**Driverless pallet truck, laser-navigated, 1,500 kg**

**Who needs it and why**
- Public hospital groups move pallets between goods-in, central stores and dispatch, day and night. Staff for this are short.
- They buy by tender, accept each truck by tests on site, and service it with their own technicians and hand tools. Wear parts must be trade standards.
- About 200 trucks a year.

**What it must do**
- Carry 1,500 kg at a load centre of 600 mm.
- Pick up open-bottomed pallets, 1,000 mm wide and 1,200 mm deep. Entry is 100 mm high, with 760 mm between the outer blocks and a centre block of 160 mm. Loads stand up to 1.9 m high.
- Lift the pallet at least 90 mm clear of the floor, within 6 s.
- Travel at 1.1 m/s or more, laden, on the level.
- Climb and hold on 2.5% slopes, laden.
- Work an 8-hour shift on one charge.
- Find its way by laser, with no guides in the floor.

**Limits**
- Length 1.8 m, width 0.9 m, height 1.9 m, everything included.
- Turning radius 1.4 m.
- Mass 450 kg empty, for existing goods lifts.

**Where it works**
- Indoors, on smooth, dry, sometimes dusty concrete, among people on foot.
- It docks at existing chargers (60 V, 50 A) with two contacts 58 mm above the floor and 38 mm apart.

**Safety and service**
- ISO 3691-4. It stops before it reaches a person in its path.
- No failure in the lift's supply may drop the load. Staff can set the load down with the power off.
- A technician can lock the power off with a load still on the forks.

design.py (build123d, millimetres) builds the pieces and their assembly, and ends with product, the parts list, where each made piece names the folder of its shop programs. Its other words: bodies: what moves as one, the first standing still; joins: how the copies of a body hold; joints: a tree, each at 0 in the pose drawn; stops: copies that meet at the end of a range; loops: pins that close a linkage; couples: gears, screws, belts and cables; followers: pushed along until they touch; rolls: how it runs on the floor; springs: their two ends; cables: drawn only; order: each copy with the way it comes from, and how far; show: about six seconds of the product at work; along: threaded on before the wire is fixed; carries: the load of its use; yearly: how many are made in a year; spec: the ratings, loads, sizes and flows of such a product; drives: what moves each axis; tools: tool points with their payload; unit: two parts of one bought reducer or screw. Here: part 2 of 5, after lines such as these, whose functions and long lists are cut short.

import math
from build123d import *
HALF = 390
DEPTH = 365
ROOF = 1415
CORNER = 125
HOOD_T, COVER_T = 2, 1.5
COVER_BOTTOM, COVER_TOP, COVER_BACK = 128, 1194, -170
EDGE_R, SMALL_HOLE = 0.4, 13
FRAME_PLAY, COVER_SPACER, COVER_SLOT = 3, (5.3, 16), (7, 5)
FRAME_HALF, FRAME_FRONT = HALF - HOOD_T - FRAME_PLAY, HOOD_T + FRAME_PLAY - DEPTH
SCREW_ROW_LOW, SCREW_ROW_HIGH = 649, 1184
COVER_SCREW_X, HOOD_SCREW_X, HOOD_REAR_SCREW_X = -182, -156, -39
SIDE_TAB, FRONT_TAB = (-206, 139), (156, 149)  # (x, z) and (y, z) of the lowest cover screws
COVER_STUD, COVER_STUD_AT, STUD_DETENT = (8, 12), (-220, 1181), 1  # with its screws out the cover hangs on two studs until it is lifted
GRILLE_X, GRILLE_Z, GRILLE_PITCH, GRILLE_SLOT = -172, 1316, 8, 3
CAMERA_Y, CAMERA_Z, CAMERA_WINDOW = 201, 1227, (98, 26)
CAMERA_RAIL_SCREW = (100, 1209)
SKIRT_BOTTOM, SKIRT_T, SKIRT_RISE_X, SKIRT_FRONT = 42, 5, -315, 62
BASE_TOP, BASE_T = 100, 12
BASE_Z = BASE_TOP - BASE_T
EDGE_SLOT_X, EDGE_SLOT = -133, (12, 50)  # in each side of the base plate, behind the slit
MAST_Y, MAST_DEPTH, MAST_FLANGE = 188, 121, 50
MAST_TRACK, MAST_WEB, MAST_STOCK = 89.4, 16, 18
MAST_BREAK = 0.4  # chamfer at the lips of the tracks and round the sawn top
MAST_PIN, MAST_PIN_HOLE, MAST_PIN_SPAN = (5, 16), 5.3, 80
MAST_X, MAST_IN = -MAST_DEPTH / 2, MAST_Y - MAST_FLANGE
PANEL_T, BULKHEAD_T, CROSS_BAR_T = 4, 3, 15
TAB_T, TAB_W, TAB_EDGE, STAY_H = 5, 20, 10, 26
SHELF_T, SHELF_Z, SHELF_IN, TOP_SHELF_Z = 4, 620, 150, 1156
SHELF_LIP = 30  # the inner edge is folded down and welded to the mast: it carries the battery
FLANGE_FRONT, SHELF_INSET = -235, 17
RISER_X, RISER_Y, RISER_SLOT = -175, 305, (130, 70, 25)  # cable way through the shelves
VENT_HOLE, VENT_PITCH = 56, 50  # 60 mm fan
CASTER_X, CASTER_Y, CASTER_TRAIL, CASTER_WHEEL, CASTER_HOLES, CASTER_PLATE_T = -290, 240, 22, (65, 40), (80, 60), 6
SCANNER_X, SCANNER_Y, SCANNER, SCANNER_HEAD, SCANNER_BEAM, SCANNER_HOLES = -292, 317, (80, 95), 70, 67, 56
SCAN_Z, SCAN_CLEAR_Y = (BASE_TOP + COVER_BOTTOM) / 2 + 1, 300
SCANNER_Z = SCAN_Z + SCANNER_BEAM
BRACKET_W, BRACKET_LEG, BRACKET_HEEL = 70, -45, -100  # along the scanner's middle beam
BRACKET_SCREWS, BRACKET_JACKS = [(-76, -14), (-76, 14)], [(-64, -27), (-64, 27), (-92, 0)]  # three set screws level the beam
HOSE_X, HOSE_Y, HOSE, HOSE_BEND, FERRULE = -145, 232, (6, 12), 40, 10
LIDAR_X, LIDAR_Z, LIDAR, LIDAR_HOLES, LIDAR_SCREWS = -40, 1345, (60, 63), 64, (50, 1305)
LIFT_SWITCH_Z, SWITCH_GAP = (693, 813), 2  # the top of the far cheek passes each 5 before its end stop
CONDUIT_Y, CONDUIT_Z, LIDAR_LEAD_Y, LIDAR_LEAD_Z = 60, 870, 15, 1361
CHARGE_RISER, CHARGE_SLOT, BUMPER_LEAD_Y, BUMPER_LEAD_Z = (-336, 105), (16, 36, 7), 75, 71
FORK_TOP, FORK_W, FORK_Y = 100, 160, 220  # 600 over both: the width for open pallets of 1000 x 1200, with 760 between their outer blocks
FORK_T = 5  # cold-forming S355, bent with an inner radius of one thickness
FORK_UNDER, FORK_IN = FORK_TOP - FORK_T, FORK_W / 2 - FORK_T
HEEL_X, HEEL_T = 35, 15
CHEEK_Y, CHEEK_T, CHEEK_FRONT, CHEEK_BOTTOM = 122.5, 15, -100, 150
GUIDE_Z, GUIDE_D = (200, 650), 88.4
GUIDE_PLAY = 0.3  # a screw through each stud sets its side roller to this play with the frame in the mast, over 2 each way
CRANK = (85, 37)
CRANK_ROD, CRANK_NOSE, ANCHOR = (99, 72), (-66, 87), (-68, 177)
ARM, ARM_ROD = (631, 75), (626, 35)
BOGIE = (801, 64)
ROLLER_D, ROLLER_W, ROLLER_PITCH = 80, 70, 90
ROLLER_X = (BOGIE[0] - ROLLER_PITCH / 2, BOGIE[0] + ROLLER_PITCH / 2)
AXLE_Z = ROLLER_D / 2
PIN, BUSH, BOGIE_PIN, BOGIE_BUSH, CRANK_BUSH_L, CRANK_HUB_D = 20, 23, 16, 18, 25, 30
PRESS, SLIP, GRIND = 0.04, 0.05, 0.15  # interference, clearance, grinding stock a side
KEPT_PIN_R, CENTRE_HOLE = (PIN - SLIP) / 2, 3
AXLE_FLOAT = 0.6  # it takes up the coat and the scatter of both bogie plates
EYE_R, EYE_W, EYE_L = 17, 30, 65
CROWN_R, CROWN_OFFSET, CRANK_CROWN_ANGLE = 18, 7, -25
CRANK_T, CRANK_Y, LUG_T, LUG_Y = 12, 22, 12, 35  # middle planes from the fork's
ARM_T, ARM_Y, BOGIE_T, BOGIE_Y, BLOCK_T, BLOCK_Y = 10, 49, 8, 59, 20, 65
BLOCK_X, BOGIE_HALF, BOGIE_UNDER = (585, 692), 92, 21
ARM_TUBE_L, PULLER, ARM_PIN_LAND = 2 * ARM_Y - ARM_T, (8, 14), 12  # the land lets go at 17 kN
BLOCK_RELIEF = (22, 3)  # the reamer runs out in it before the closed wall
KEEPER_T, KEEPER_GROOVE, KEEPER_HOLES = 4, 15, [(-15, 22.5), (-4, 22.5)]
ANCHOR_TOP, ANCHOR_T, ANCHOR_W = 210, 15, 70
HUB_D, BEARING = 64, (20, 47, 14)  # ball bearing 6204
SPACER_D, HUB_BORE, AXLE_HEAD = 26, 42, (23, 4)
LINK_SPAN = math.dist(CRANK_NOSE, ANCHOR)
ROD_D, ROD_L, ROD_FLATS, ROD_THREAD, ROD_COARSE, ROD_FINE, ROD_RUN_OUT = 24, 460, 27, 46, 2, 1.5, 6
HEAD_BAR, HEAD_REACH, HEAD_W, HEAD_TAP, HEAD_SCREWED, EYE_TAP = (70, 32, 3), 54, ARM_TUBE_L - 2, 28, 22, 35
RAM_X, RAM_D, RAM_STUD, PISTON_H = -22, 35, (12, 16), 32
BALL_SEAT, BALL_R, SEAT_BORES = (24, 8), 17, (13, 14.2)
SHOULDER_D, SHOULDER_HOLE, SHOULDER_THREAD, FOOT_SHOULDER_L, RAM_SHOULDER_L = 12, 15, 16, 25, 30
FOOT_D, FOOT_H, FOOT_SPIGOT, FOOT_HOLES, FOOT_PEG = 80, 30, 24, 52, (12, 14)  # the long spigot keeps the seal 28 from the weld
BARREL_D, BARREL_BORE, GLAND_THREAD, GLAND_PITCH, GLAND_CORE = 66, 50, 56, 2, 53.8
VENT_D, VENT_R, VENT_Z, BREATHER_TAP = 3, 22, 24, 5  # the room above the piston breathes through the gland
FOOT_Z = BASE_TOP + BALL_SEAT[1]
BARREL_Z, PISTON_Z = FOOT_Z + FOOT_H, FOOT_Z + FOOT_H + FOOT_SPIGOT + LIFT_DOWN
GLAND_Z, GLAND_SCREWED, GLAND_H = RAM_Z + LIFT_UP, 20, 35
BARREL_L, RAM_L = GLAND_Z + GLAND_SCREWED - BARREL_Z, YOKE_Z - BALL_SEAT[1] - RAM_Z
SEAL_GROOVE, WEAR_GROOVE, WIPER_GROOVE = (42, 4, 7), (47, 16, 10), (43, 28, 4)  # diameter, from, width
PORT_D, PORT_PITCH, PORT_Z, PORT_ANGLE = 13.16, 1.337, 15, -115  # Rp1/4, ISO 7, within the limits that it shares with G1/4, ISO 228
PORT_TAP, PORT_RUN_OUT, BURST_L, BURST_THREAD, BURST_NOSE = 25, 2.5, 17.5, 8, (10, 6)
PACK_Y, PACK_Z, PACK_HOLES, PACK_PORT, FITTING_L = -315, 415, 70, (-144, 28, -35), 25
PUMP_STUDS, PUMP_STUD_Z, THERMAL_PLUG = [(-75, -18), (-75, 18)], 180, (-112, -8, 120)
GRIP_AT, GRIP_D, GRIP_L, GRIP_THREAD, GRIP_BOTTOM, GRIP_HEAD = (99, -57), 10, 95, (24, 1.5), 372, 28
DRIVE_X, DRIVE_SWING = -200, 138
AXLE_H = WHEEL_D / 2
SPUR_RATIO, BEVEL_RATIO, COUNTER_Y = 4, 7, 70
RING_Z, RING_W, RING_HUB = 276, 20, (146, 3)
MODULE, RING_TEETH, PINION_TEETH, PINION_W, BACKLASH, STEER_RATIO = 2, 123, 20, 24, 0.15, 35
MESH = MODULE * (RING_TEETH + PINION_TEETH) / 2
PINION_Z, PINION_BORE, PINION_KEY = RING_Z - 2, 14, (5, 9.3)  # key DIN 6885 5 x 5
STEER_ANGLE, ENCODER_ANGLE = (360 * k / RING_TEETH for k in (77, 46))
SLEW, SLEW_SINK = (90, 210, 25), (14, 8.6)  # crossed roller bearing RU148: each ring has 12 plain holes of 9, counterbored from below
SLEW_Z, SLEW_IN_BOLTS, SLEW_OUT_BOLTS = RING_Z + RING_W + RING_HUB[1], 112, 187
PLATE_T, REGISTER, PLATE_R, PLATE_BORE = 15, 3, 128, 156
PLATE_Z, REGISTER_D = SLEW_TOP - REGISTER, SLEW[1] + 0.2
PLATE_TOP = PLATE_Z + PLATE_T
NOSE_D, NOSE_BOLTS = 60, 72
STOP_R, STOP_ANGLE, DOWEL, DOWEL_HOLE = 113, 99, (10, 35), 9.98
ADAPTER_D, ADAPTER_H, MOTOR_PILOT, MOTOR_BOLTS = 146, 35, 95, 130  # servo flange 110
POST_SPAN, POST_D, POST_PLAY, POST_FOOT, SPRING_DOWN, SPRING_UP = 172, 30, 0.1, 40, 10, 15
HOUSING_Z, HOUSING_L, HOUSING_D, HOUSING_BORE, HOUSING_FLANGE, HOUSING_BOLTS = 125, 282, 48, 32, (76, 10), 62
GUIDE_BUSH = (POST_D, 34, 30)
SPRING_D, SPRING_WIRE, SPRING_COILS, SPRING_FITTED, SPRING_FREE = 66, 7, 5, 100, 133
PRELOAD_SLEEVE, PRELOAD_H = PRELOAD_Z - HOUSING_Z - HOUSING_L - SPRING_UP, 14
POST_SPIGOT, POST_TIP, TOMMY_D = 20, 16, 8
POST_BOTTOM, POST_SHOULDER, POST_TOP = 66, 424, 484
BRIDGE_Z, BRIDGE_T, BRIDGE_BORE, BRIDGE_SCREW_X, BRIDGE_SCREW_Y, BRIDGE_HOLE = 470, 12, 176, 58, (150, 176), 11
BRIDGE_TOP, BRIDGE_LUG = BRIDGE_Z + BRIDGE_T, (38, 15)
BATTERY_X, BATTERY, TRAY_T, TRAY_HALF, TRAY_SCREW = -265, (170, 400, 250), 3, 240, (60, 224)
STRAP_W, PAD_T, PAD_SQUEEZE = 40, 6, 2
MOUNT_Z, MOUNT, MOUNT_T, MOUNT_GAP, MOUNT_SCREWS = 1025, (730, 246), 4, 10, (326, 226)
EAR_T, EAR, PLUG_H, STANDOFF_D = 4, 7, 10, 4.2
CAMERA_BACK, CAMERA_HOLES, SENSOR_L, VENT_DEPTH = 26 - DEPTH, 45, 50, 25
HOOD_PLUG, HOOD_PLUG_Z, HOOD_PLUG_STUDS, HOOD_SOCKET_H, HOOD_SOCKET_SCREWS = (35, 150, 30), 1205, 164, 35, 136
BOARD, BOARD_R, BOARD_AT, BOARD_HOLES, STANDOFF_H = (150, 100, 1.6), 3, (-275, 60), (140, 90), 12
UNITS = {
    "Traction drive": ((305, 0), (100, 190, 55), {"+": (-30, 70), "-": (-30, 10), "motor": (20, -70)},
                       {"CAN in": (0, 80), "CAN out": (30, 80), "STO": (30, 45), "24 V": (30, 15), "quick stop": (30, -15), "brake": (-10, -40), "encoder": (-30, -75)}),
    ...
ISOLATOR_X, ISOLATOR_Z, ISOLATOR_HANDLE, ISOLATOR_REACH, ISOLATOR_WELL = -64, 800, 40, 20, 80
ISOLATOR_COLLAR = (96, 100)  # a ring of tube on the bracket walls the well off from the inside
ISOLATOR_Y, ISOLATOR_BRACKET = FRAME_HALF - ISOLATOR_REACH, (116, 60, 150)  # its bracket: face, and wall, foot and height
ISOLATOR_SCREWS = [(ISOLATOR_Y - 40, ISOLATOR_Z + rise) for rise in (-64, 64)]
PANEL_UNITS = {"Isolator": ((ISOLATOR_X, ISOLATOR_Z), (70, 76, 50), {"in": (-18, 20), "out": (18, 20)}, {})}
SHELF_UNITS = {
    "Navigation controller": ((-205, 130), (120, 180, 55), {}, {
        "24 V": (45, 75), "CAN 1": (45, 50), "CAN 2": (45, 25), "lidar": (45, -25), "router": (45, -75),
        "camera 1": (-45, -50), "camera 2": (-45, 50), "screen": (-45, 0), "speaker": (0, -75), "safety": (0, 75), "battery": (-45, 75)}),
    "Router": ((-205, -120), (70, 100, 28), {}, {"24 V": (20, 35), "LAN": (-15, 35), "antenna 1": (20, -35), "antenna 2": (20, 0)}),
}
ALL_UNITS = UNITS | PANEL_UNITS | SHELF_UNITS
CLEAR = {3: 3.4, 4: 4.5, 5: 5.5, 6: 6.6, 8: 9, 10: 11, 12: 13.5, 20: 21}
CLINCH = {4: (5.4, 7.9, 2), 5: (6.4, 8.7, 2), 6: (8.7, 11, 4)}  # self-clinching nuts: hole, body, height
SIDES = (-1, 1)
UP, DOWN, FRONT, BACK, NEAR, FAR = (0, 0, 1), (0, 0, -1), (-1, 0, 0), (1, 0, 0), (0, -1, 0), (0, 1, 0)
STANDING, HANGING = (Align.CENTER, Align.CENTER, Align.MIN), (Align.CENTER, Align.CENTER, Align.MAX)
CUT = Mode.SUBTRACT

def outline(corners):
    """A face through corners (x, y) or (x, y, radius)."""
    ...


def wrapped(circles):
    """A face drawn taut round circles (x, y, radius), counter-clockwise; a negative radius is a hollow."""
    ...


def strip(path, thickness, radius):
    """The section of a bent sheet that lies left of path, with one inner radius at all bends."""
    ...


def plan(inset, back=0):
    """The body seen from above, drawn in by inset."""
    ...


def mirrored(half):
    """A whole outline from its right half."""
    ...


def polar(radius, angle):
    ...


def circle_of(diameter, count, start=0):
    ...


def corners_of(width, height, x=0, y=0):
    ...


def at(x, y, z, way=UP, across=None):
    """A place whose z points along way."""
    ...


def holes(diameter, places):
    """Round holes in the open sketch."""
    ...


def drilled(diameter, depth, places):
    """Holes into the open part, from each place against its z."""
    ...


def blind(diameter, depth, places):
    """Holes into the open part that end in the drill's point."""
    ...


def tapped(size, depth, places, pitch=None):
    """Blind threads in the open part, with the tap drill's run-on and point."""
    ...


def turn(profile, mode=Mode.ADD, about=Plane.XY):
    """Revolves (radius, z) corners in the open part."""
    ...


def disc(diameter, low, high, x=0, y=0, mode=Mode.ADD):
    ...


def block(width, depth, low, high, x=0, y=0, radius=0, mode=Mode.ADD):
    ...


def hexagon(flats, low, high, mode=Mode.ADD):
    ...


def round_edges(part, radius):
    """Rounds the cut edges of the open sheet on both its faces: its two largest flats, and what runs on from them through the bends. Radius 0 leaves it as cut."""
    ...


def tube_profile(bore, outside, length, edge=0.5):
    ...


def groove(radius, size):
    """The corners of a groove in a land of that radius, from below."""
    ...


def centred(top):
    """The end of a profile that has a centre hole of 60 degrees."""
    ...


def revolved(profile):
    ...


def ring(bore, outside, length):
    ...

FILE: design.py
def make_pivot_block():
    """About the arm pin."""
    front, back = (x - ARM[0] for x in BLOCK_X)
    under, top = BOGIE_UNDER - ARM[1], FORK_UNDER - FORK_T - ARM[1]
    with BuildPart() as part:
        with BuildSketch():
            add(outline([(front, under + 6), (front + 7, under), (back, under, 8), (back, top, 5), (front, top, 5)]))
            holes(PIN, [(0, 0)])
        extrude(amount=BLOCK_T / 2, both=True)
        drilled(*BLOCK_RELIEF, [(0, 0, BLOCK_T / 2)])
    return part.part


# ---------------------------------------------------------------- linkage and load rollers
def make_bogie_plate():
    """About the bogie pin."""
    under, axle = BOGIE_UNDER - BOGIE[1], AXLE_Z - BOGIE[1]
    with BuildPart() as part:
        with BuildSketch():
            add(outline(mirrored([(BOGIE_HALF - 25, under, 4), (BOGIE_HALF, under + 15, 3), (BOGIE_HALF, under + 36, 4), (14, 16, 20)])))
            holes(BOGIE_PIN, [(0, 0)])
            holes(BEARING[0], [(side * ROLLER_PITCH / 2, axle) for side in SIDES])
        extrude(amount=BOGIE_T / 2, both=True)
    return part.part


def make_arm_plate():
    """It arches over the front axle."""
    with BuildPart() as part:
        with BuildSketch():
            add(wrapped([(*ARM, EYE_R + 1), (ARM_ROD[0] - CROWN_OFFSET, ARM_ROD[1], CROWN_R), (ROLLER_X[0] - 29, 26, 8), (ROLLER_X[0], AXLE_Z, -SPACER_D / 2 - 5), (*BOGIE, 16)]))
            holes(BUSH, [ARM])
            holes(PIN, [ARM_ROD])
            holes(BOGIE_BUSH, [BOGIE])
        extrude(amount=ARM_T / 2, both=True)
    return part.part


def make_crank_plate():
    crown = Vector(CRANK_ROD) + Vector(polar(CROWN_OFFSET, CRANK_CROWN_ANGLE))
    with BuildPart() as part:
        with BuildSketch():
            add(wrapped([(*CRANK, EYE_R + 1), (crown.X, crown.Y, CROWN_R), (*CRANK_ROD, CROWN_R), (HEEL_X + 5, 140, -60), (*CRANK_NOSE, EYE_R)]))
            holes(BUSH, [CRANK])
            holes(PIN, [CRANK_ROD, CRANK_NOSE])
        extrude(amount=CRANK_T / 2, both=True)
    return part.part


def make_link():
    with BuildPart() as part:
        with BuildSketch():
            SlotCenterToCenter(LINK_SPAN, 2 * EYE_R)
            holes(BUSH, [(side * LINK_SPAN / 2, 0) for side in SIDES])
        extrude(amount=EYE_W / 2, both=True)
    return part.part


def make_rod_eye():
    with BuildPart() as part:
        with BuildSketch():
            add(wrapped([(-CROWN_OFFSET, 0, CROWN_R), (EYE_L - 2, 2 - EYE_R, 2), (EYE_L - 2, EYE_R - 2, 2)]))
            holes(BUSH, [(0, 0)])
        extrude(amount=EYE_W / 2, both=True)
        tapped(ROD_D, EYE_TAP, [at(EYE_L, 0, 0, BACK)], ROD_COARSE)
    return part.part


def make_keeper():
    with BuildPart() as part:
        with BuildSketch():
            add(outline([(-22, KEEPER_GROOVE / 2 + 0.2, 2), (12, KEEPER_GROOVE / 2 + 0.2, 2), (12, 30, 6), (-22, 30, 2)]))
            holes(CLEAR[5], KEEPER_HOLES)
        extrude(amount=KEEPER_T / 2, both=True)
    return part.part


def pin_profile(diameter, length, land):
    """It slides in on its journal; only the land at its tail is pressed, until that end is flush."""
    r, seat = (diameter - SLIP) / 2, (diameter + PRESS) / 2
    return [(0, 0), (r - 1, 0), (r, 1), (r, length - land), (seat, length - land + 0.5), (seat, length - 1), (seat - 1, length), *centred(length)]


def kept_pin_profile(length):
    """The keeper's groove lies beyond length."""
    r, neck, end = KEPT_PIN_R, KEEPER_GROOVE / 2, length + KEEPER_T + 0.3
    return [(0, 0), (r - 1, 0), (r, 1), (r, length - 0.2), (neck, length - 0.2), (neck, end), (r, end), (r, end + 3), (r - 1, end + 4), *centred(end + 4)]


CRANK_SPAN, LUG_SPAN, ARM_SPAN, BOGIE_SPAN = 2 * CRANK_Y + CRANK_T, 2 * LUG_Y + LUG_T, 2 * ARM_Y + ARM_T, 2 * BOGIE_Y + BOGIE_T
AXLE_R, CLIP_Z = (BEARING[0] - 0.02) / 2, BOGIE_SPAN + AXLE_FLOAT
CLIP_T, CLIP_GROOVE = 1.2, 1.3  # circlip DIN 471 20 x 1.2
CRANK_PIN_PROFILE, ANCHOR_PIN_PROFILE = kept_pin_profile(LUG_SPAN), kept_pin_profile(CRANK_SPAN)
LINK_PIN_PROFILE, HEAD_PIN_PROFILE = pin_profile(PIN, CRANK_SPAN, CRANK_T), pin_profile(PIN, ARM_SPAN, ARM_T)
ARM_PIN_PROFILE, BOGIE_PIN_PROFILE = pin_profile(PIN, 2 * FORK_IN, ARM_PIN_LAND), pin_profile(BOGIE_PIN, BOGIE_SPAN, BOGIE_T)
AXLE_PROFILE = [(0, -AXLE_HEAD[1]), (AXLE_HEAD[0] / 2 - 0.5, -AXLE_HEAD[1]), (AXLE_HEAD[0] / 2, 0.5 - AXLE_HEAD[1]), (AXLE_HEAD[0] / 2, 0), (AXLE_R, 0), (AXLE_R, CLIP_Z),
                (9.5, CLIP_Z), (9.5, CLIP_Z + CLIP_GROOVE), (AXLE_R, CLIP_Z + CLIP_GROOVE), (AXLE_R, BOGIE_SPAN + 4), (AXLE_R - 1, BOGIE_SPAN + 5), *centred(BOGIE_SPAN + 5)]
CRANK_HUB_L = 2 * CRANK_Y - CRANK_T
ARM_TUBE_PROFILE, CRANK_HUB_PROFILE = tube_profile(BUSH, 2 * EYE_R, ARM_TUBE_L), tube_profile(BUSH, CRANK_HUB_D, CRANK_HUB_L)
ROD_NECK, ROD_R = ROD_THREAD + ROD_RUN_OUT, ROD_D / 2
PULL_ROD_PROFILE = [(0, 0), (ROD_R - 1, 0), (ROD_R, 1), (ROD_R, ROD_NECK), (ROD_R + 4, ROD_NECK + 4), (ROD_R + 4, ROD_L - ROD_NECK - 4), (ROD_R, ROD_L - ROD_NECK),
                    (ROD_R, ROD_L - 1.5), (ROD_R - 1.5, ROD_L), (0, ROD_L)]
AXLE_SPACER_L = BOGIE_Y - BOGIE_T / 2 - ROLLER_W / 2
AXLE_SPACER_PROFILE = tube_profile(20.5, SPACER_D, AXLE_SPACER_L, 0.3)
# The bought load roller is drawn with the outer rings of its bearings as part of the hub, and the inner rings with the spacer between them as one sleeve
RACE_R, FAR_RACE = 14.4, ROLLER_W - BEARING[2]
HUB_PROFILE = [(RACE_R, 0), (HUB_D / 2, 0), (HUB_D / 2, ROLLER_W), (RACE_R, ROLLER_W), (RACE_R, FAR_RACE), (HUB_BORE / 2, FAR_RACE), (HUB_BORE / 2, BEARING[2]), (RACE_R, BEARING[2])]
SLEEVE_PROFILE = [(BEARING[0] / 2, 0), (RACE_R - 0.1, 0), (RACE_R - 0.1, BEARING[2] + 0.1), (RACE_R + 2, BEARING[2] + 0.1), (RACE_R + 2, FAR_RACE - 0.1),
                  (RACE_R - 0.1, FAR_RACE - 0.1), (RACE_R - 0.1, ROLLER_W), (BEARING[0] / 2, ROLLER_W)]
TYRE_PROFILE = [(HUB_D / 2, 0), (ROLLER_D / 2, 0, 3), (ROLLER_D / 2, ROLLER_W, 3), (HUB_D / 2, ROLLER_W)]


def make_crank_pin():
    return revolved(CRANK_PIN_PROFILE)


def make_anchor_pin():
    return revolved(ANCHOR_PIN_PROFILE)


def make_link_pin():
    return revolved(LINK_PIN_PROFILE)


def make_head_pin():
    return revolved(HEAD_PIN_PROFILE)


def make_arm_pin():
    with BuildPart() as part:
        turn(ARM_PIN_PROFILE)
        tapped(*PULLER, [(0, 0, 2 * FORK_IN)])  # a puller draws it out through the far wall
    return part.part


def make_bogie_pin():
    return revolved(BOGIE_PIN_PROFILE)


def make_roller_axle():
    return revolved(AXLE_PROFILE)


def make_arm_tube():
    return revolved(ARM_TUBE_PROFILE)


def make_crank_hub():
    return revolved(CRANK_HUB_PROFILE)


def make_rod_head():
    length, height, corner = HEAD_BAR
    with BuildPart() as part:
        with BuildSketch():
            with Locations((length / 2 - HEAD_REACH, 0)):
                RectangleRounded(length, height, corner)
            holes(BUSH, [(0, 0)])
        extrude(amount=HEAD_W / 2, both=True)
        tapped(ROD_D, HEAD_TAP, [at(-HEAD_REACH, 0, 0, FRONT)], ROD_FINE)
    return part.part


def make_pull_rod():
    with BuildPart() as part:
        turn(PULL_ROD_PROFILE)
        hexagon(ROD_FLATS, 0, ROD_L, Mode.INTERSECT)
    return part.part


def make_axle_spacer():
    return revolved(AXLE_SPACER_PROFILE)


def make_roller_sleeve():
    return revolved(SLEEVE_PROFILE)


def make_roller_hub():
    return revolved(HUB_PROFILE)


def make_roller_tyre():
    return revolved(TYRE_PROFILE)


def make_circlip():
    with BuildPart() as part:
        with BuildSketch():
            Circle(12.5)
            holes(19, [(0, 0)])
            with Locations((11, 0)):
                Rectangle(6, 3, mode=CUT)
        extrude(amount=CLIP_T)
    return part.part


def make_guide_stud():
    """The stud of a combined roller with its side roller, setting screw and lock nut."""
    reach = MAST_Y - MAST_WEB - CHEEK_Y - CHEEK_T / 2 - GUIDE_PLAY
    with BuildPart() as part:
        turn([(0, -44), (4, -44), (4, -36), (9, -36), (10, -35), (10, 0), (33, 0), (33, 8.9), (29.95, 8.9), (29.95, 37.1), (33, 37.1), (33, 38.5), (14, 38.5), (12, reach), (0, reach)])
        hexagon(13, -40, -36)
        hexagon(4, -44, -39, CUT)
    return part.part


def make_guide_roller():
    return revolved([(30, 9), (GUIDE_D / 2, 9, 2), (GUIDE_D / 2, 37, 3), (30, 37)])


# ---------------------------------------------------------------- chassis
MAST_PINS = corners_of(MAST_PIN_SPAN, 2 * MAST_Y - MAST_WEB, MAST_X)


def scanner_place(side, z=0):
    """On the scanner's axis, with x along its middle beam."""
    return Location((SCANNER_X, side * SCANNER_Y, z), side * 135)


def make_base_plate(edge_r=EDGE_R):
    gap, posts = CRANK_SPAN / 2 + 3, [(DRIVE_X, side * POST_SPAN) for side in SIDES]
    with BuildPart() as part:
        with BuildSketch():
            add(plan(SKIRT_T))
            with Locations((0, 0)):
                RectangleRounded(44, 120, 10)
            holes(2 * DRIVE_SWING, [(DRIVE_X, 0)])
            holes(8, [spot for side in SIDES for spot in corners_of(*CASTER_HOLES, CASTER_X, side * CASTER_Y)])
            with Locations(*[(0, side * FORK_Y) for side in SIDES]):
                RectangleRounded(190, 2 * gap, 8, mode=CUT)
            with Locations(*[(EDGE_SLOT_X, side * (HALF - SKIRT_T)) for side in SIDES]):
                RectangleRounded(EDGE_SLOT[0], 2 * EDGE_SLOT[1], 3, mode=CUT)
            with Locations(*[scanner_place(side) for side in SIDES]):
                SlotCenterPoint((SCANNER_HEAD / 2, 0), (0, 0), SCANNER_HEAD + 6, mode=CUT)
                holes(6, BRACKET_SCREWS)
            holes(POST_SPIGOT, posts)
            holes(SHOULDER_HOLE, [(RAM_X + side * FOOT_HOLES / 2, 0) for side in SIDES])
            holes(SEAT_BORES[0], [(RAM_X, 0)])
            with Locations(*[(CHARGE_RISER[0], side * CHARGE_RISER[1]) for side in SIDES]):
                RectangleRounded(*CHARGE_SLOT, mode=CUT)
        extrude(amount=BASE_T)
        blind(MAST_PIN_HOLE, MAST_PIN[1] / 2, [(x, y, BASE_T) for x, y in MAST_PINS])
        round_edges(part, edge_r)
    return part.part


def make_cross_bar(edge_r=EDGE_R):
    """Under the cylinder, from mast to mast."""
    with BuildPart() as part:
        with BuildSketch():
            add(outline(mirrored([(MAST_Y - 50, SKIRT_BOTTOM + 2, 20), (MAST_Y - 2, BASE_Z - 20, 5), (MAST_Y - 2, BASE_Z)])))
        extrude(amount=CROSS_BAR_T / 2, both=True)
        round_edges(part, edge_r)
    return part.part


def make_mast_channel():
    """The back of its web lies on y = 0."""
    half, track, length = MAST_DEPTH / 2, MAST_TRACK / 2, ROOF - BASE_TOP
    with BuildPart() as part:
        with BuildSketch():
            add(outline(mirrored([(half, 0), (half, MAST_FLANGE), (track, MAST_FLANGE), (track, MAST_WEB)])[::-1]))
        extrude(amount=length)
        lips = part.edges().filter_by(Axis.Z).group_by(Axis.Y)[-1].sort_by(Axis.X)[1:3]
        chamfer(lips + part.edges().group_by(Axis.Z)[-1], MAST_BREAK)
        blind(MAST_PIN_HOLE, MAST_PIN[1] / 2 + 1, [at(side * MAST_PIN_SPAN / 2, MAST_WEB / 2, 0, DOWN) for side in SIDES])
        drilled(6, half - track, [at(side * half, MAST_Y - MOUNT_SCREWS[0] / 2, MOUNT_Z + row * MOUNT_SCREWS[1] / 2 - BASE_TOP, (side, 0, 0)) for side in SIDES for row in SIDES])
    return part.part


def rear_panel_outline():
    """Drawn as (y, z); its outer foot is cut away for the scanner's beam."""
    edge, notch, top = FRAME_HALF, FORK_Y + CRANK_SPAN / 2 + 3, ROOF - HOOD_T - FRAME_PLAY
    return outline([(notch, BASE_TOP), (SCAN_CLEAR_Y, BASE_TOP), (SCAN_CLEAR_Y, COVER_BOTTOM, 5), (edge, COVER_BOTTOM), (edge, top), (MAST_Y, top), (MAST_Y, 168), (notch, 168, 8)])


def make_near_rear_panel(edge_r=EDGE_R):
    with BuildPart() as part:
        with BuildSketch():
            add(rear_panel_outline())
            holes(CLEAR[8], [(-PACK_Y + side * PACK_HOLES / 2, PACK_Z) for side in SIDES])
        extrude(amount=PANEL_T / 2, both=True)
        round_edges(part, edge_r)
    return part.part


def make_far_rear_panel(edge_r=EDGE_R):
    with BuildPart() as part:
        with BuildSketch():
            add(rear_panel_outline())
            holes(5, ISOLATOR_SCREWS)
        extrude(amount=PANEL_T / 2, both=True)
        round_edges(part, edge_r)
    return part.part


def make_isolator_collar():
    return ring(*ISOLATOR_COLLAR, ISOLATOR_REACH)


def make_isolator_bracket():
    """An angle on the far rear panel."""
    wall, foot, height = ISOLATOR_BRACKET
    with BuildPart() as part:
        with BuildSketch(Plane.XY.offset(ISOLATOR_Z)):
            add(strip([(-PANEL_T, ISOLATOR_Y - foot), (-PANEL_T, ISOLATOR_Y), (-PANEL_T - wall, ISOLATOR_Y)], PANEL_T, PANEL_T))
        extrude(amount=height / 2, both=True)
        drilled(ISOLATOR_HANDLE + 2, PANEL_T, [at(ISOLATOR_X, ISOLATOR_Y, ISOLATOR_Z, FAR)])
        drilled(4, PANEL_T, [at(x, ISOLATOR_Y, z, FAR) for x, z in unit_holes(PANEL_UNITS)])
        drilled(CLEAR[5], PANEL_T, [at(-PANEL_T, y, z, BACK) for y, z in ISOLATOR_SCREWS])
    return part.part


BULKHEAD_WAYS = [*[(side * LIDAR_LEAD_Y, LIDAR_LEAD_Z) for side in SIDES], (CONDUIT_Y, CONDUIT_Z)]


def make_bulkhead(edge_r=EDGE_R):
    """Drawn as (y, z): it closes the front of the mast bay."""
    with BuildPart() as part:
        with BuildSketch():
            add(outline(mirrored([(MAST_IN, SHELF_Z), (MAST_IN, ROOF)])))
            holes(12, [(CHEEK_Y, z) for z in LIFT_SWITCH_Z])
            holes(CLINCH[5][0], [(side * LIDAR_SCREWS[0] / 2, LIDAR_SCREWS[1]) for side in SIDES])
            holes(20, BULKHEAD_WAYS)
        extrude(amount=BULKHEAD_T)
        round_edges(part, edge_r)
    return part.part


def make_scanner_bracket():
    """A Z that stands in the scanner's blind sector; its foot lies on z = 0."""
    high = SCANNER_Z - BASE_TOP
    with BuildPart() as part:
        with BuildSketch(Plane.XZ):
            add(strip([(BRACKET_HEEL, 0), (BRACKET_LEG, 0), (BRACKET_LEG, high), (BRACKET_W / 2, high)], SHELF_T, SHELF_T))
        extrude(amount=BRACKET_W / 2, both=True)
        drilled(CLEAR[6], SHELF_T, [(x, y, SHELF_T) for x, y in BRACKET_SCREWS])
        drilled(5, SHELF_T, [(x, y, SHELF_T) for x, y in BRACKET_JACKS])
        drilled(CLEAR[4], SHELF_T, [(x, y, high + SHELF_T) for x, y in corners_of(SCANNER_HOLES, SCANNER_HOLES)])
        drilled(20, SHELF_T, [(0, 0, high + SHELF_T)])
    return part.part

def make_cover_stay():
    """From the rear panel to the cover's lowest side screw, above the scanner's beam; about that screw."""
    reach = -PANEL_T - SIDE_TAB[0]
    with BuildPart() as part:
        with BuildSketch():
            add(outline([(-TAB_EDGE, -TAB_EDGE, 3), (reach, -TAB_EDGE), (reach, STAY_H - TAB_EDGE), (-TAB_EDGE, STAY_H - TAB_EDGE, 3)]))
            holes(4, [(0, 0)])
        extrude(amount=TAB_T / 2, both=True)
    return part.part


def make_cover_tab():
    """It stands on the base plate; about its screw."""
    with BuildPart() as part:
        with BuildSketch():
            add(outline(mirrored([(TAB_W / 2, BASE_TOP - FRONT_TAB[1]), (TAB_W / 2, TAB_EDGE, 3)])))
            holes(4, [(0, 0)])
        extrude(amount=TAB_T)
    return part.part


def make_bridge_lug():
    """Its root, on the flange of the mast, is x = 0."""
    reach, x, middle = BRIDGE_LUG[0], DRIVE_X + BRIDGE_SCREW_X + MAST_DEPTH, MAST_Y - MAST_FLANGE / 2
    with BuildPart() as part:
        with BuildSketch():
            add(outline([(0, -MAST_FLANGE / 2), (0, MAST_FLANGE / 2), (-reach, MAST_FLANGE / 2, 5), (-reach, -MAST_FLANGE / 2, 5)]))
            holes(8, [(x, y - middle) for y in BRIDGE_SCREW_Y])
        extrude(amount=-BRIDGE_LUG[1])
    return part.part


def make_anchor_lug():
    """About the anchor pin."""
    top = ANCHOR_TOP - ANCHOR[1]
    with BuildPart() as part:
        with BuildSketch():
            add(wrapped([(0, 0, 20), (ANCHOR_W / 2 - 3, top, 0), (3 - ANCHOR_W / 2, top, 0)]))
            holes(PIN, [(0, 0)])
            holes(5, KEEPER_HOLES)
        extrude(amount=CRANK_T / 2, both=True)
    return part.part


def make_anchor_plate():
    """Its root, on the web of the mast, is y = 0."""
    reach = FORK_Y + CRANK_SPAN / 2 + 8 - MAST_Y
    with BuildPart() as part:
        with BuildSketch():
            add(outline(mirrored([(ANCHOR_W / 2 + 12, 0), (ANCHOR_W / 2 + 4, reach, 5)])))
        extrude(amount=ANCHOR_T)
    return part.part


def shelf_features(side, level, flange):
    """One wing of a shelf in the open part: the outer edge of its floor, and the flange that takes the cover screws."""
    path = [(side * (HALF - 2 * SHELF_INSET), level), (side * FRAME_HALF, level), (side * FRAME_HALF, level + 250)]
    extrude(Plane.YZ.offset(FLANGE_FRONT) * strip(path[::side], SHELF_T, SHELF_T), -FLANGE_FRONT - PANEL_T, dir=BACK)
    above = outline([(FLANGE_FRONT - 1, level + 260), (FLANGE_FRONT - 1, flange[0][1]), *flange[1:-1], (0, flange[-1][1]), (0, level + 260)])
    extrude(Plane.XZ * above, HALF, dir=(0, side, 0), mode=CUT)
    block(*RISER_SLOT[:2], level, level + SHELF_T, RISER_X, side * RISER_Y, RISER_SLOT[2], CUT)


def side_shelf(side):
    inset, top, inner = SHELF_INSET, SCREW_ROW_LOW + 14, SHELF_IN + 3 * SHELF_T
    lip = [(side * (SHELF_IN + SHELF_T), SHELF_Z - SHELF_LIP), (side * (SHELF_IN + SHELF_T), SHELF_Z), (side * inner, SHELF_Z)]
    with BuildPart() as part:
        with BuildSketch(Plane.XY.offset(SHELF_Z)):
            floor = [(inset - DEPTH, inner), (-MAST_DEPTH, inner), (-MAST_DEPTH, MAST_Y), (-PANEL_T, MAST_Y), (-PANEL_T, HALF - inset), (inset - DEPTH, HALF - inset, CORNER - inset)]
            add(outline([(c[0], side * c[1], *c[2:]) for c in floor]))
            holes(CLINCH[6][0], [(BATTERY_X + k * TRAY_SCREW[0], side * TRAY_SCREW[1]) for k in (-1, 0, 1)])
        extrude(amount=SHELF_T)
        extrude(Plane.YZ.offset(-MAST_DEPTH) * strip(lip[::side], SHELF_T, SHELF_T), DEPTH - inset - MAST_DEPTH, dir=FRONT)
        shelf_features(side, SHELF_Z, [(FLANGE_FRONT, top), (0, top)])
        drilled(4, SHELF_T, [at(x, side * FRAME_HALF, SCREW_ROW_LOW, (0, side, 0)) for x in (COVER_SCREW_X, HOOD_SCREW_X)])
    return part.part


def make_near_shelf():
    return side_shelf(-1)


def make_far_shelf():
    near = side_shelf(-1)
    with BuildPart() as part:
        mirror(near, Plane.XZ)
    return part.part


def ears(name):
    """Where the screws of a unit stand, from its middle."""
    width, height, _ = ALL_UNITS[name][1]
    return corners_of(width - 2 * EAR, height + 2 * EAR) if width > 80 else [(0, side * (height / 2 + EAR)) for side in SIDES]


def unit_holes(units):
    return [(middle[0] + x, middle[1] + y) for name, (middle, *_) in units.items() for x, y in ears(name)]


def make_top_shelf():
    """Its flanges rise to carry the speaker and the fan behind the grilles; the cover's studs drop into their slots."""
    (stud_x, stud_z), way = COVER_STUD_AT, COVER_STUD[0] + 1
    sill = stud_z - COVER_STUD[0] / 2 + STUD_DETENT
    edge, low, high = HALF - SHELF_INSET, SCREW_ROW_HIGH + 14, GRILLE_Z + 40
    flange = [(FLANGE_FRONT, low), (GRILLE_X - 40, low, 6), (GRILLE_X - 40, high, 8), (GRILLE_X + 40, high, 8), (GRILLE_X + 40, low, 20), (0, low)]
    with BuildPart() as part:
        with BuildSketch(Plane.XY.offset(TOP_SHELF_Z)):
            half = [(MAST_Y, -MAST_DEPTH), (MAST_Y, -PANEL_T), (edge, -PANEL_T), (edge, FLANGE_FRONT - 15), (edge - 40, -280, 20)]
            add(outline([(c[1], c[0], *c[2:]) for c in mirrored(half)]))
            holes(4, unit_holes(SHELF_UNITS))
        extrude(amount=SHELF_T)
        for side in SIDES:
            shelf_features(side, TOP_SHELF_Z, flange)
            face = lambda x, z: at(x, side * FRAME_HALF, z, (0, side, 0))
            drilled(4, SHELF_T, [face(x, SCREW_ROW_HIGH) for x in (COVER_SCREW_X, HOOD_SCREW_X, HOOD_REAR_SCREW_X)])
            drilled(3, SHELF_T, [face(*spot) for spot in corners_of(VENT_PITCH, VENT_PITCH, GRILLE_X, GRILLE_Z)])
            drilled(VENT_HOLE, SHELF_T, [face(GRILLE_X, GRILLE_Z)])
        with BuildSketch(Plane.XZ):
            add(outline([(FLANGE_FRONT - 1, sill - 4), (FLANGE_FRONT + 7, sill), (stud_x, sill), (stud_x, sill + way), (FLANGE_FRONT + 7, sill + way), (FLANGE_FRONT - 1, sill + way + 4)]))
            with Locations((stud_x, sill + (way - STUD_DETENT - 0.2) / 2)):
                RectangleRounded(way + 4, way + STUD_DETENT + 0.2, 4)
        extrude(amount=HALF, both=True, mode=CUT)
    return part.part


def make_battery_tray():
    half = BATTERY[0] / 2 + 2 * TRAY_T
    with BuildPart() as part:
        with BuildSketch(Plane.XZ):
            add(strip([(-half, 30), (-half, 0), (half, 0), (half, 30)], TRAY_T, TRAY_T))
        extrude(amount=TRAY_HALF, both=True)
        drilled(CLEAR[6], TRAY_T, [(k * TRAY_SCREW[0], side * TRAY_SCREW[1], TRAY_T) for side in SIDES for k in (-1, 0, 1)])
    return part.part


def make_battery_strap():
    half, high = BATTERY[1] / 2 + 0.5, BATTERY[2] + PAD_T - PAD_SQUEEZE
    with BuildPart() as part:
        with BuildSketch(Plane.YZ):
            add(strip([(-TRAY_HALF, 0), (-half, 0), (-half, high), (half, high), (half, 0), (TRAY_HALF, 0)], TRAY_T, TRAY_T))
        extrude(amount=STRAP_W / 2, both=True)
        drilled(CLEAR[6], TRAY_T, [(0, side * TRAY_SCREW[1], TRAY_T) for side in SIDES])
    return part.part


def make_battery_pad():
    with BuildPart() as part:
        block(STRAP_W, BATTERY[1] - 20, 0, PAD_T)
    return part.part


def make_electrical_plate():
    """Its face is z = 0."""
    with BuildPart() as part:
        with BuildSketch():
            RectangleRounded(*MOUNT, 8)
            holes(CLEAR[6], corners_of(*MOUNT_SCREWS))
            holes(4, unit_holes(UNITS))
            holes(STANDOFF_D, corners_of(*BOARD_HOLES, *BOARD_AT))
        extrude(amount=-MOUNT_T)
    return part.part


def make_lidar_bracket():
    wall = BULKHEAD_T - MAST_DEPTH
    with BuildPart() as part:
        with BuildSketch(Plane.XZ):
            add(strip([(LIDAR_X + 40, LIDAR_Z), (wall, LIDAR_Z), (wall, LIDAR_SCREWS[1] - 25)], SHELF_T, SHELF_T))
        extrude(amount=42, both=True)
        drilled(4, SHELF_T, [(x, y, LIDAR_Z) for x, y in corners_of(LIDAR_HOLES, LIDAR_HOLES, LIDAR_X)])
        drilled(CLEAR[5], SHELF_T, [at(wall, side * LIDAR_SCREWS[0] / 2, LIDAR_SCREWS[1], FRONT) for side in SIDES])
    return part.part


def make_camera_rail():
    front, back, step, end = HOOD_T - DEPTH, CAMERA_BACK, CAMERA_Y - 70, CAMERA_Y + 32
    with BuildPart() as part:
        with BuildSketch(Plane.XY.offset(CAMERA_RAIL_SCREW[1] - 9)):
            add(strip([(back, end), (back, step), (front, step), (front, -step), (back, -step), (back, -end)], HOOD_T, HOOD_T))
        extrude(amount=38)
        drilled(CLINCH[4][0], HOOD_T, [at(front, side * CAMERA_RAIL_SCREW[0], CAMERA_RAIL_SCREW[1], FRONT) for side in SIDES])
        drilled(4, HOOD_T, [at(front, side * HOOD_PLUG_STUDS / 2, HOOD_PLUG_Z + HOOD_PLUG[2] / 2, FRONT) for side in SIDES])
        drilled(CLEAR[3], HOOD_T, [at(back, side * CAMERA_Y + k * CAMERA_HOLES / 2, CAMERA_Z, FRONT) for side in SIDES for k in SIDES])
    return part.part


CASTER_RACE = BASE_Z - CASTER_PLATE_T - 3


def make_caster_plate():
    with BuildPart() as part:
        block(CASTER_HOLES[0] + 20, CASTER_HOLES[1] + 20, BASE_Z - CASTER_PLATE_T, BASE_Z, radius=8)
        drilled(CLEAR[8], CASTER_PLATE_T, [(x, y, BASE_Z) for x, y in corners_of(*CASTER_HOLES)])
        turn([(0, -10), (22, -10), (22, -8), (14.95, -8), (14.95, 0), (36, 0), (36, 3), (0, 3)], about=Plane.XY.offset(CASTER_RACE))
    return part.part


def make_caster_fork():
    axle, inside, crown = CASTER_WHEEL[0] / 2, CASTER_WHEEL[1] / 2 + 1, CASTER_RACE - 7.9
    with BuildPart() as part:
        with BuildSketch(Plane.XZ):
            add(wrapped([(CASTER_TRAIL, axle, 12), (26, crown + 2, 0), (-26, crown + 2, 0)]))
        extrude(amount=inside + 5, both=True)
        block(200, 2 * inside, 0, crown, mode=CUT)
        disc(76, crown, CASTER_RACE - 0.1)
        disc(30, crown, CASTER_RACE, mode=CUT)
        disc(46, crown - 5, crown, mode=CUT)
        with Locations(at(CASTER_TRAIL, 0, axle, FAR)):
            Cylinder(5.95, 2 * inside + 18)
    return part.part


def make_caster_wheel():
    r, w = CASTER_WHEEL[0] / 2, CASTER_WHEEL[1] / 2
    return revolved([(6, -w - 0.8), (12, -w - 0.8), (13, -w), (r, -w, 4), (r, w, 4), (13, w), (12, w + 0.8), (6, w + 0.8)])


# ---------------------------------------------------------------- lift cylinder and power pack
SPIGOT_R, FLOOR_Z = (BARREL_BORE - 0.2) / 2, FOOT_H + FOOT_SPIGOT
FOOT_PROFILE = [(0, -FOOT_PEG[1]), (FOOT_PEG[0] / 2 - 1, -FOOT_PEG[1]), (FOOT_PEG[0] / 2, 1 - FOOT_PEG[1]), (FOOT_PEG[0] / 2, 0),
                (FOOT_D / 2 - 1, 0), (FOOT_D / 2, 1), (FOOT_D / 2, FOOT_H), (SPIGOT_R, FOOT_H), (SPIGOT_R, FLOOR_Z - 1), (SPIGOT_R - 1, FLOOR_Z),
                (18, FLOOR_Z), (18, FLOOR_Z - 2), (6, FLOOR_Z - 2), (6, 10), (0, 10)]
BARREL_NUT = GLAND_Z - BARREL_Z - 1
BARREL_PROFILE = [(BARREL_BORE / 2 + 0.8, 0), (BARREL_D / 2 - 3, 0), (BARREL_D / 2, 3), (BARREL_D / 2, BARREL_L), (GLAND_THREAD / 2, BARREL_L), (GLAND_THREAD / 2, BARREL_NUT),
                  (GLAND_CORE / 2, BARREL_NUT), (BARREL_BORE / 2, BARREL_NUT - 4), (BARREL_BORE / 2, 0.8)]
GUIDE_R, RAM_R, PISTON_R = RAM_D / 2 + 0.05, (RAM_D - SLIP) / 2, BARREL_BORE / 2 - 0.3
GLAND_PROFILE = [(GUIDE_R + 0.5, 0), (GLAND_THREAD / 2 - 1.5, 0), (GLAND_THREAD / 2, 1.5), (GLAND_THREAD / 2, GLAND_SCREWED - 4), (GLAND_THREAD / 2 - 1.5, GLAND_SCREWED - 4),
                 (GLAND_THREAD / 2 - 1.5, GLAND_SCREWED), (BARREL_D / 2, GLAND_SCREWED), (BARREL_D / 2, GLAND_H - 1), (BARREL_D / 2 - 1, GLAND_H), (GUIDE_R + 1, GLAND_H),
                 groove(GUIDE_R + 1, WIPER_GROOVE)[3], *groove(GUIDE_R, WIPER_GROOVE)[2::-1], (GUIDE_R, 0.5)]
PISTON_PROFILE = [(0, 0), (PISTON_R - 1, 0), (PISTON_R, 1), *groove(PISTON_R, SEAL_GROOVE), *groove(PISTON_R, WEAR_GROOVE), (PISTON_R, PISTON_H - 1), (PISTON_R - 1, PISTON_H), (0, PISTON_H)]
STUD_R = RAM_STUD[0] / 2
RAM_PROFILE = [(0, -RAM_STUD[1]), (STUD_R - 1, -RAM_STUD[1]), (STUD_R, 1 - RAM_STUD[1]), (STUD_R, -3), (STUD_R - 1.3, -3), (STUD_R - 1.3, 0), (RAM_R - 1, 0), (RAM_R, 1),
               (RAM_R, RAM_L - 4), (RAM_R - 1.5, RAM_L), (0, RAM_L)]
SEAT_TAP, PISTON_TAP = SHOULDER_THREAD + 2, RAM_STUD[1] + 2
SPANNER_HOLES = (55, 5, 6)  # circle, diameter, depth
BREATHER = at(0, BARREL_D / 2, VENT_Z, FAR)


def port_place(radius=FOOT_D / 2):
    return at(*polar(radius, PORT_ANGLE), PORT_Z, (*polar(1, PORT_ANGLE), 0), UP)


def make_cylinder_foot():
    with BuildPart() as part:
        turn(FOOT_PROFILE)
        tapped(PORT_D, PORT_TAP, [port_place()], PORT_PITCH)
        drilled(6, FOOT_D / 2, [port_place()])
        tapped(10, SEAT_TAP, [at(side * FOOT_HOLES / 2, 0, 0, DOWN) for side in SIDES])
    return part.part


def make_cylinder_barrel():
    return revolved(BARREL_PROFILE)


def make_piston():
    with BuildPart() as part:
        turn(PISTON_PROFILE)
        tapped(RAM_STUD[0], PISTON_TAP, [(0, 0, PISTON_H)])  # the ram goes in with thread lock
    return part.part


def make_cylinder_gland():
    with BuildPart() as part:
        turn(GLAND_PROFILE)
        blind(*SPANNER_HOLES[1:], [(x, y, GLAND_H) for x, y in circle_of(SPANNER_HOLES[0], 2)])
        tapped(5, BREATHER_TAP, [BREATHER])
        blind(VENT_D, BARREL_D / 2 - VENT_R, [BREATHER])
        blind(VENT_D, VENT_Z, [at(0, VENT_R, 0, DOWN)])
    return part.part


def make_breather():
    with BuildPart() as part:
        disc(5, -4, 0)
        hexagon(8, 0, 3)
        turn([(0, 3), (3.5, 3), (3.5, 8, 1.5), (0, 8)])
        disc(2.5, -4, 7, mode=CUT)
    return part.part


BALL_Z = 4.6 - math.sqrt(BALL_R ** 2 - (SEAT_BORES[0] / 2) ** 2)


def make_ball_washer():
    with BuildPart() as part:
        with Locations((0, 0, BALL_Z)):
            Sphere(BALL_R)
        turn([(SEAT_BORES[0] / 2, 0), (BALL_SEAT[0] / 2, 0), (BALL_SEAT[0] / 2, BALL_SEAT[1]), (SEAT_BORES[0] / 2, BALL_SEAT[1])], Mode.INTERSECT)
    return part.part


def make_conical_seat():
    """A cone of 120 degrees, placed as it lies on its washer."""
    apex, slope, bore, rim = BALL_Z + BALL_R / math.cos(math.pi / 6), math.tan(math.pi / 6), SEAT_BORES[1] / 2, BALL_SEAT[1] - 5
    return revolved([(bore, apex - bore * slope), ((apex - rim) / slope, rim), (BALL_SEAT[0] / 2, rim), (BALL_SEAT[0] / 2, BALL_SEAT[1]), (bore, BALL_SEAT[1])])


def make_shoulder_screw(length):
    """Its shoulder bears on z = 0."""
    with BuildPart() as part:
        turn([(0, -SHOULDER_THREAD), (4, -SHOULDER_THREAD), (5, 1 - SHOULDER_THREAD), (5, -3), (3.9, -3), (3.9, 0), (SHOULDER_D / 2, 0), (SHOULDER_D / 2, length),
              (9, length), (9, length + 8), (8, length + 9), (0, length + 9)])
        hexagon(6, length + 4, length + 9, CUT)
    return part.part


def make_grip_cylinder():
    """Its hexagon bears on the bridge."""
    top, floor = BRIDGE_TOP + GRIP_HEAD, PLATE_TOP + GRIP_L + SPRING_UP + 5
    with BuildPart() as part:
        disc(GRIP_THREAD[0] - 2, GRIP_BOTTOM, BRIDGE_Z)
        disc(GRIP_THREAD[0], BRIDGE_Z, BRIDGE_TOP)
        hexagon(30, BRIDGE_TOP, BRIDGE_TOP + 12)
        disc(16, BRIDGE_TOP, top)
        disc(GRIP_D + SLIP, GRIP_BOTTOM, floor, mode=CUT)
        disc(HOSE[0], floor, top, mode=CUT)
        disc(HOSE[1], top - FERRULE, top, mode=CUT)
    return part.part


def make_grip_plunger():
    return revolved([(0, 0), (GRIP_D / 2, 0, 2), (GRIP_D / 2, GRIP_L), (0, GRIP_L)])


def make_ram():
    with BuildPart() as part:
        turn(RAM_PROFILE)
        tapped(10, SEAT_TAP, [(0, 0, RAM_L)])
    return part.part


def make_wear_strip():
    with BuildPart() as part:
        turn([(WEAR_GROOVE[0] / 2, 0), (BARREL_BORE / 2 - 0.02, 0), (BARREL_BORE / 2 - 0.02, 9.7), (WEAR_GROOVE[0] / 2, 9.7)])
        block(10, 2, 0, 9.7, x=BARREL_BORE / 2, mode=CUT)
    return part.part


def make_piston_seal():
    """A U-cup, its lips toward the oil."""
    inner, outer = SEAL_GROOVE[0] / 2, BARREL_BORE / 2
    return revolved([(inner - 0.3, 0), (inner + 1, 0), (inner + 2, 3.5), (outer - 1, 0), (outer + 0.4, 0), (outer - 0.1, 6.3), (inner + 0.1, 6.3)])


def make_wiper():
    rod, outer = RAM_D / 2, WIPER_GROOVE[0] / 2
    return revolved([(rod + 0.6, 0), (outer + 0.1, 0), (outer + 0.1, 3.9), (rod + 1, 3.9), (rod + 0.8, 8), (rod - 0.3, 8)])


def make_burst_valve():
    """Its thread ends at z = 0, and its nose points to -z, into the cylinder. It is drawn open, without its plate and spring"""
    with BuildPart() as part:
        disc(BURST_NOSE[0], -BURST_NOSE[1], BURST_L - BURST_NOSE[1])
        disc(PORT_D, 0, BURST_THREAD)
        disc(HOSE[0], -BURST_NOSE[1], BURST_L, mode=CUT)
        hexagon(6, BURST_THREAD / 2, BURST_L, mode=CUT)
    return part.part


def make_hose_fitting():
    """Its thread points to -z."""
    with BuildPart() as part:
        disc(PORT_D, -10, 1)
        hexagon(19, 1, 9)
        disc(16, 9, FITTING_L)
        disc(HOSE[0], -10, FITTING_L, mode=CUT)
        disc(HOSE[1], FITTING_L - FERRULE, FITTING_L, mode=CUT)
    return part.part


def hose(*corners):
    with BuildPart() as part:
        with BuildLine() as way:
            FilletPolyline(*corners, radius=HOSE_BEND)
        with BuildSketch(Plane(way.line @ 0, z_dir=way.line % 0)):
            Circle(HOSE[1] / 2)
            holes(HOSE[0], [(0, 0)])
        sweep()
    return part.part


def pack_port(way):
    """The floor of the upper (1) or lower (-1) ferrule of the power pack's tee."""
    return Vector(PACK_PORT[0] - PANEL_T, PACK_PORT[1] + PACK_Y, PACK_Z - way * (PACK_PORT[2] + FERRULE))


def make_hose():
    """From the cylinder between mast and post, and up to the power pack."""
    out = lambda radius: Vector(*polar(radius, PORT_ANGLE), PORT_Z) + (RAM_X, 0, FOOT_Z)
    low, top = FOOT_Z + PORT_Z, pack_port(-1)
    return hose(out(FOOT_D / 2 + FITTING_L - FERRULE), out(92), (HOSE_X + 8, -122, low), (HOSE_X, -170, low), (HOSE_X, -HOSE_Y, low), (HOSE_X, -HOSE_Y, 220), (top.X, top.Y, 330), top)


def make_grip_hose():
    """From the power pack round the near mast, and down to the grip cylinder."""
    start, x, y, top = pack_port(1), DRIVE_X + GRIP_AT[0], GRIP_AT[1], BRIDGE_TOP + GRIP_HEAD
    high = top + HOSE_BEND + 5
    return hose(start, (start.X, start.Y, high), (HOSE_X + 5, -102, high), (x, y, high), (x, y, top - FERRULE))


def make_power_pack():
    """Motor above, tank below; the manifold bears on x = 0."""
    axis = -55
    with BuildPart() as part:
        block(110, 100, -30, 30, x=axis, radius=4)
        turn([(0, -180), (50, -180, 15), (50, -30), (0, -30)], about=Plane((axis, 0, 0)))
        turn([(0, 30), (48, 30), (48, 40), (45, 40), (45, 150), (47, 150), (47, 170, 6), (0, 170)], about=Plane((axis, 0, 0)))
        for x, y in PUMP_STUDS:
            disc(8, 170, PUMP_STUD_Z, x, y)
        with Locations(at(-110, -8, 12, FRONT)):
            Cylinder(17, 48, align=STANDING)  # coil of the lowering valve
        with Locations(at(-110, 2, -18, FRONT)):
            Cylinder(8, 22, align=STANDING)  # relief valve
        turn([(0, 0), (6, 0), (6, 14), (10, 14), (10, 24, 2), (0, 24)], about=Plane(at(-110, -38, 0, FRONT)))  # hand valve, next to the flap: it sets the load down with the power off
        with Locations(at(-110, PACK_PORT[1], 0, FRONT)):
            Cylinder(9, 44, align=STANDING)
        disc(16, PACK_PORT[2], -PACK_PORT[2], *PACK_PORT[:2])
        for low in (PACK_PORT[2], -PACK_PORT[2] - FERRULE):
            disc(HOSE[1], low, low + FERRULE, *PACK_PORT[:2], CUT)
        disc(HOSE[0], PACK_PORT[2], -PACK_PORT[2], *PACK_PORT[:2], CUT)
        with Locations(at(*THERMAL_PLUG, BACK)):
            Cylinder(6, 20, align=STANDING)  # socket of the motor's thermal switch
        with Locations(at(axis - 45, -15, -55, (-0.8, 0, 0.6), FAR)):
            Cylinder(10, 24, align=STANDING)  # filler and breather
        drilled(8, 15, [at(0, side * PACK_HOLES / 2, 0, BACK) for side in SIDES])
    return part.part


# ---------------------------------------------------------------- drive unit
MESHES = [polar(MESH, STEER_ANGLE), polar(MESH, ENCODER_ANGLE)]
NOSE_HOLES = [(x + a, y + b) for x, y in MESHES for a, b in circle_of(NOSE_BOLTS, 4)]
HOUSING_HOLES = circle_of(HOUSING_BOLTS, 4, 45)
SLEW_IN_HOLES, SLEW_OUT_HOLES, MOTOR_HOLES = circle_of(SLEW_IN_BOLTS, 12), circle_of(SLEW_OUT_BOLTS, 12, 15), circle_of(MOTOR_BOLTS, 4, 45)
STOP_PINS = [polar(STOP_R, side * STOP_ANGLE) for side in SIDES]
FLANGE_Z, HOUSING_R = PLATE_Z - HOUSING_Z, (HOUSING_D - SLIP) / 2
BUSH_R, BUSH_DEPTH = GUIDE_BUSH[1] / 2, GUIDE_BUSH[2] + 1
HOUSING_PROFILE = [(BUSH_R + 0.5, 0), (HOUSING_R - 0.5, 0), (HOUSING_R, 0.5), (HOUSING_R, FLANGE_Z - HOUSING_FLANGE[1]), (HOUSING_FLANGE[0] / 2, FLANGE_Z - HOUSING_FLANGE[1]),
                   (HOUSING_FLANGE[0] / 2, FLANGE_Z), (HOUSING_R, FLANGE_Z), (HOUSING_R, HOUSING_L - 1), (HOUSING_R - 1, HOUSING_L), (BUSH_R + 0.5, HOUSING_L), (BUSH_R, HOUSING_L - 0.5),
                   (BUSH_R, HOUSING_L - BUSH_DEPTH), (HOUSING_BORE / 2, HOUSING_L - BUSH_DEPTH), (HOUSING_BORE / 2, BUSH_DEPTH), (BUSH_R, BUSH_DEPTH), (BUSH_R, 0.5)]
POST_R, POST_STOP, POST_NECK = (POST_D - POST_PLAY) / 2, HOUSING_Z - SPRING_DOWN, BRIDGE_Z - 1
SPIGOT_Z, POST_SPIGOT_R, POST_TIP_R = BASE_Z + 3, (POST_SPIGOT - SLIP) / 2, (POST_TIP - SLIP) / 2
POST_PROFILE = [(0, POST_BOTTOM), (6.5, POST_BOTTOM), (8, POST_BOTTOM + 1.5), (8, SPIGOT_Z), (POST_SPIGOT_R - 0.5, SPIGOT_Z), (POST_SPIGOT_R, SPIGOT_Z + 0.5), (POST_SPIGOT_R, BASE_TOP),
                (POST_FOOT / 2, BASE_TOP), (POST_FOOT / 2, POST_STOP), (POST_R, POST_STOP), (POST_R, POST_SHOULDER - 2), (POST_R - 1, POST_SHOULDER), (10, POST_SHOULDER),
                (10, POST_NECK - 1.5), (8.5, POST_NECK), (POST_TIP_R, POST_NECK), (POST_TIP_R, POST_TOP - 1), (POST_TIP_R - 1, POST_TOP), *centred(POST_TOP)]
BRIDGE_SCREWS = [(BRIDGE_SCREW_X, side * y) for side in SIDES for y in BRIDGE_SCREW_Y]
PRELOAD_PROFILE = [(15.5, -PRELOAD_SLEEVE), (HOUSING_D / 2 - 1, -PRELOAD_SLEEVE), (HOUSING_D / 2, 1 - PRELOAD_SLEEVE), (HOUSING_D / 2, 0), (SPRING_D / 2 + 1, 0),
                   (SPRING_D / 2 + 1, PRELOAD_H - 1), (SPRING_D / 2, PRELOAD_H), (10, PRELOAD_H), (10, -6), (15.5, -6)]
PRELOAD_HOLES = (52, 6, 8)  # for a pin spanner: circle, diameter, depth
PILOT_R = (SLEW[0] - SLIP) / 2
ADAPTER_PROFILE = [(26, -5), (PILOT_R - 0.5, -5), (PILOT_R, -4.5), (PILOT_R, 0), (ADAPTER_D / 2, 0), (ADAPTER_D / 2, ADAPTER_H), (MOTOR_PILOT / 2 + 0.5, ADAPTER_H),
                   (MOTOR_PILOT / 2, ADAPTER_H - 0.5), (MOTOR_PILOT / 2, ADAPTER_H - 6), (26, ADAPTER_H - 6)]
ADAPTER_SEAT = 20
RING_TIP, PINION_TIP = MODULE * (RING_TEETH / 2 + 1), MODULE * (PINION_TEETH / 2 + 1)
RING_PROFILE = [(SLEW[0] / 2 + 0.5, 0), (RING_TIP, 0), (RING_TIP, RING_W), (RING_HUB[0] / 2, RING_W), (RING_HUB[0] / 2, RING_W + RING_HUB[1]),
                (SLEW[0] / 2, RING_W + RING_HUB[1]), (SLEW[0] / 2, 0.5)]
PINION_PROFILE = [(PINION_BORE / 2, 0), (PINION_TIP, 0), (PINION_TIP, PINION_W), (PINION_BORE / 2 + 0.5, PINION_W), (PINION_BORE / 2, PINION_W - 0.5)]
WHEEL_AXIS = Plane((0, 0, AXLE_H), x_dir=BACK, z_dir=FAR)
SPUR_Z, SPUR_R = 240, COUNTER_Y / (SPUR_RATIO + 1)


def make_drive_plate():
    """About the steering axis; the slewing bearing sits in the recess in z = 0."""
    lobes = [(0, 0, PLATE_R), (0, POST_SPAN, 42), (*MESHES[1], 46), (*MESHES[0], 46), (0, -POST_SPAN, 42)]
    with BuildPart() as part:
        with BuildSketch():
            add(wrapped(lobes))
            holes(PLATE_BORE, [(0, 0)])
            holes(NOSE_D, MESHES)
            holes(HOUSING_D, [(0, side * POST_SPAN) for side in SIDES])
            holes(8, SLEW_OUT_HOLES)
            holes(5, NOSE_HOLES)
            holes(6, [(x, side * POST_SPAN + y) for side in SIDES for x, y in HOUSING_HOLES])
            holes(DOWEL_HOLE, STOP_PINS)
            holes(12, [(STOP_R, 0)])
        extrude(amount=PLATE_T)
        disc(REGISTER_D, 0, REGISTER, mode=CUT)
    return part.part
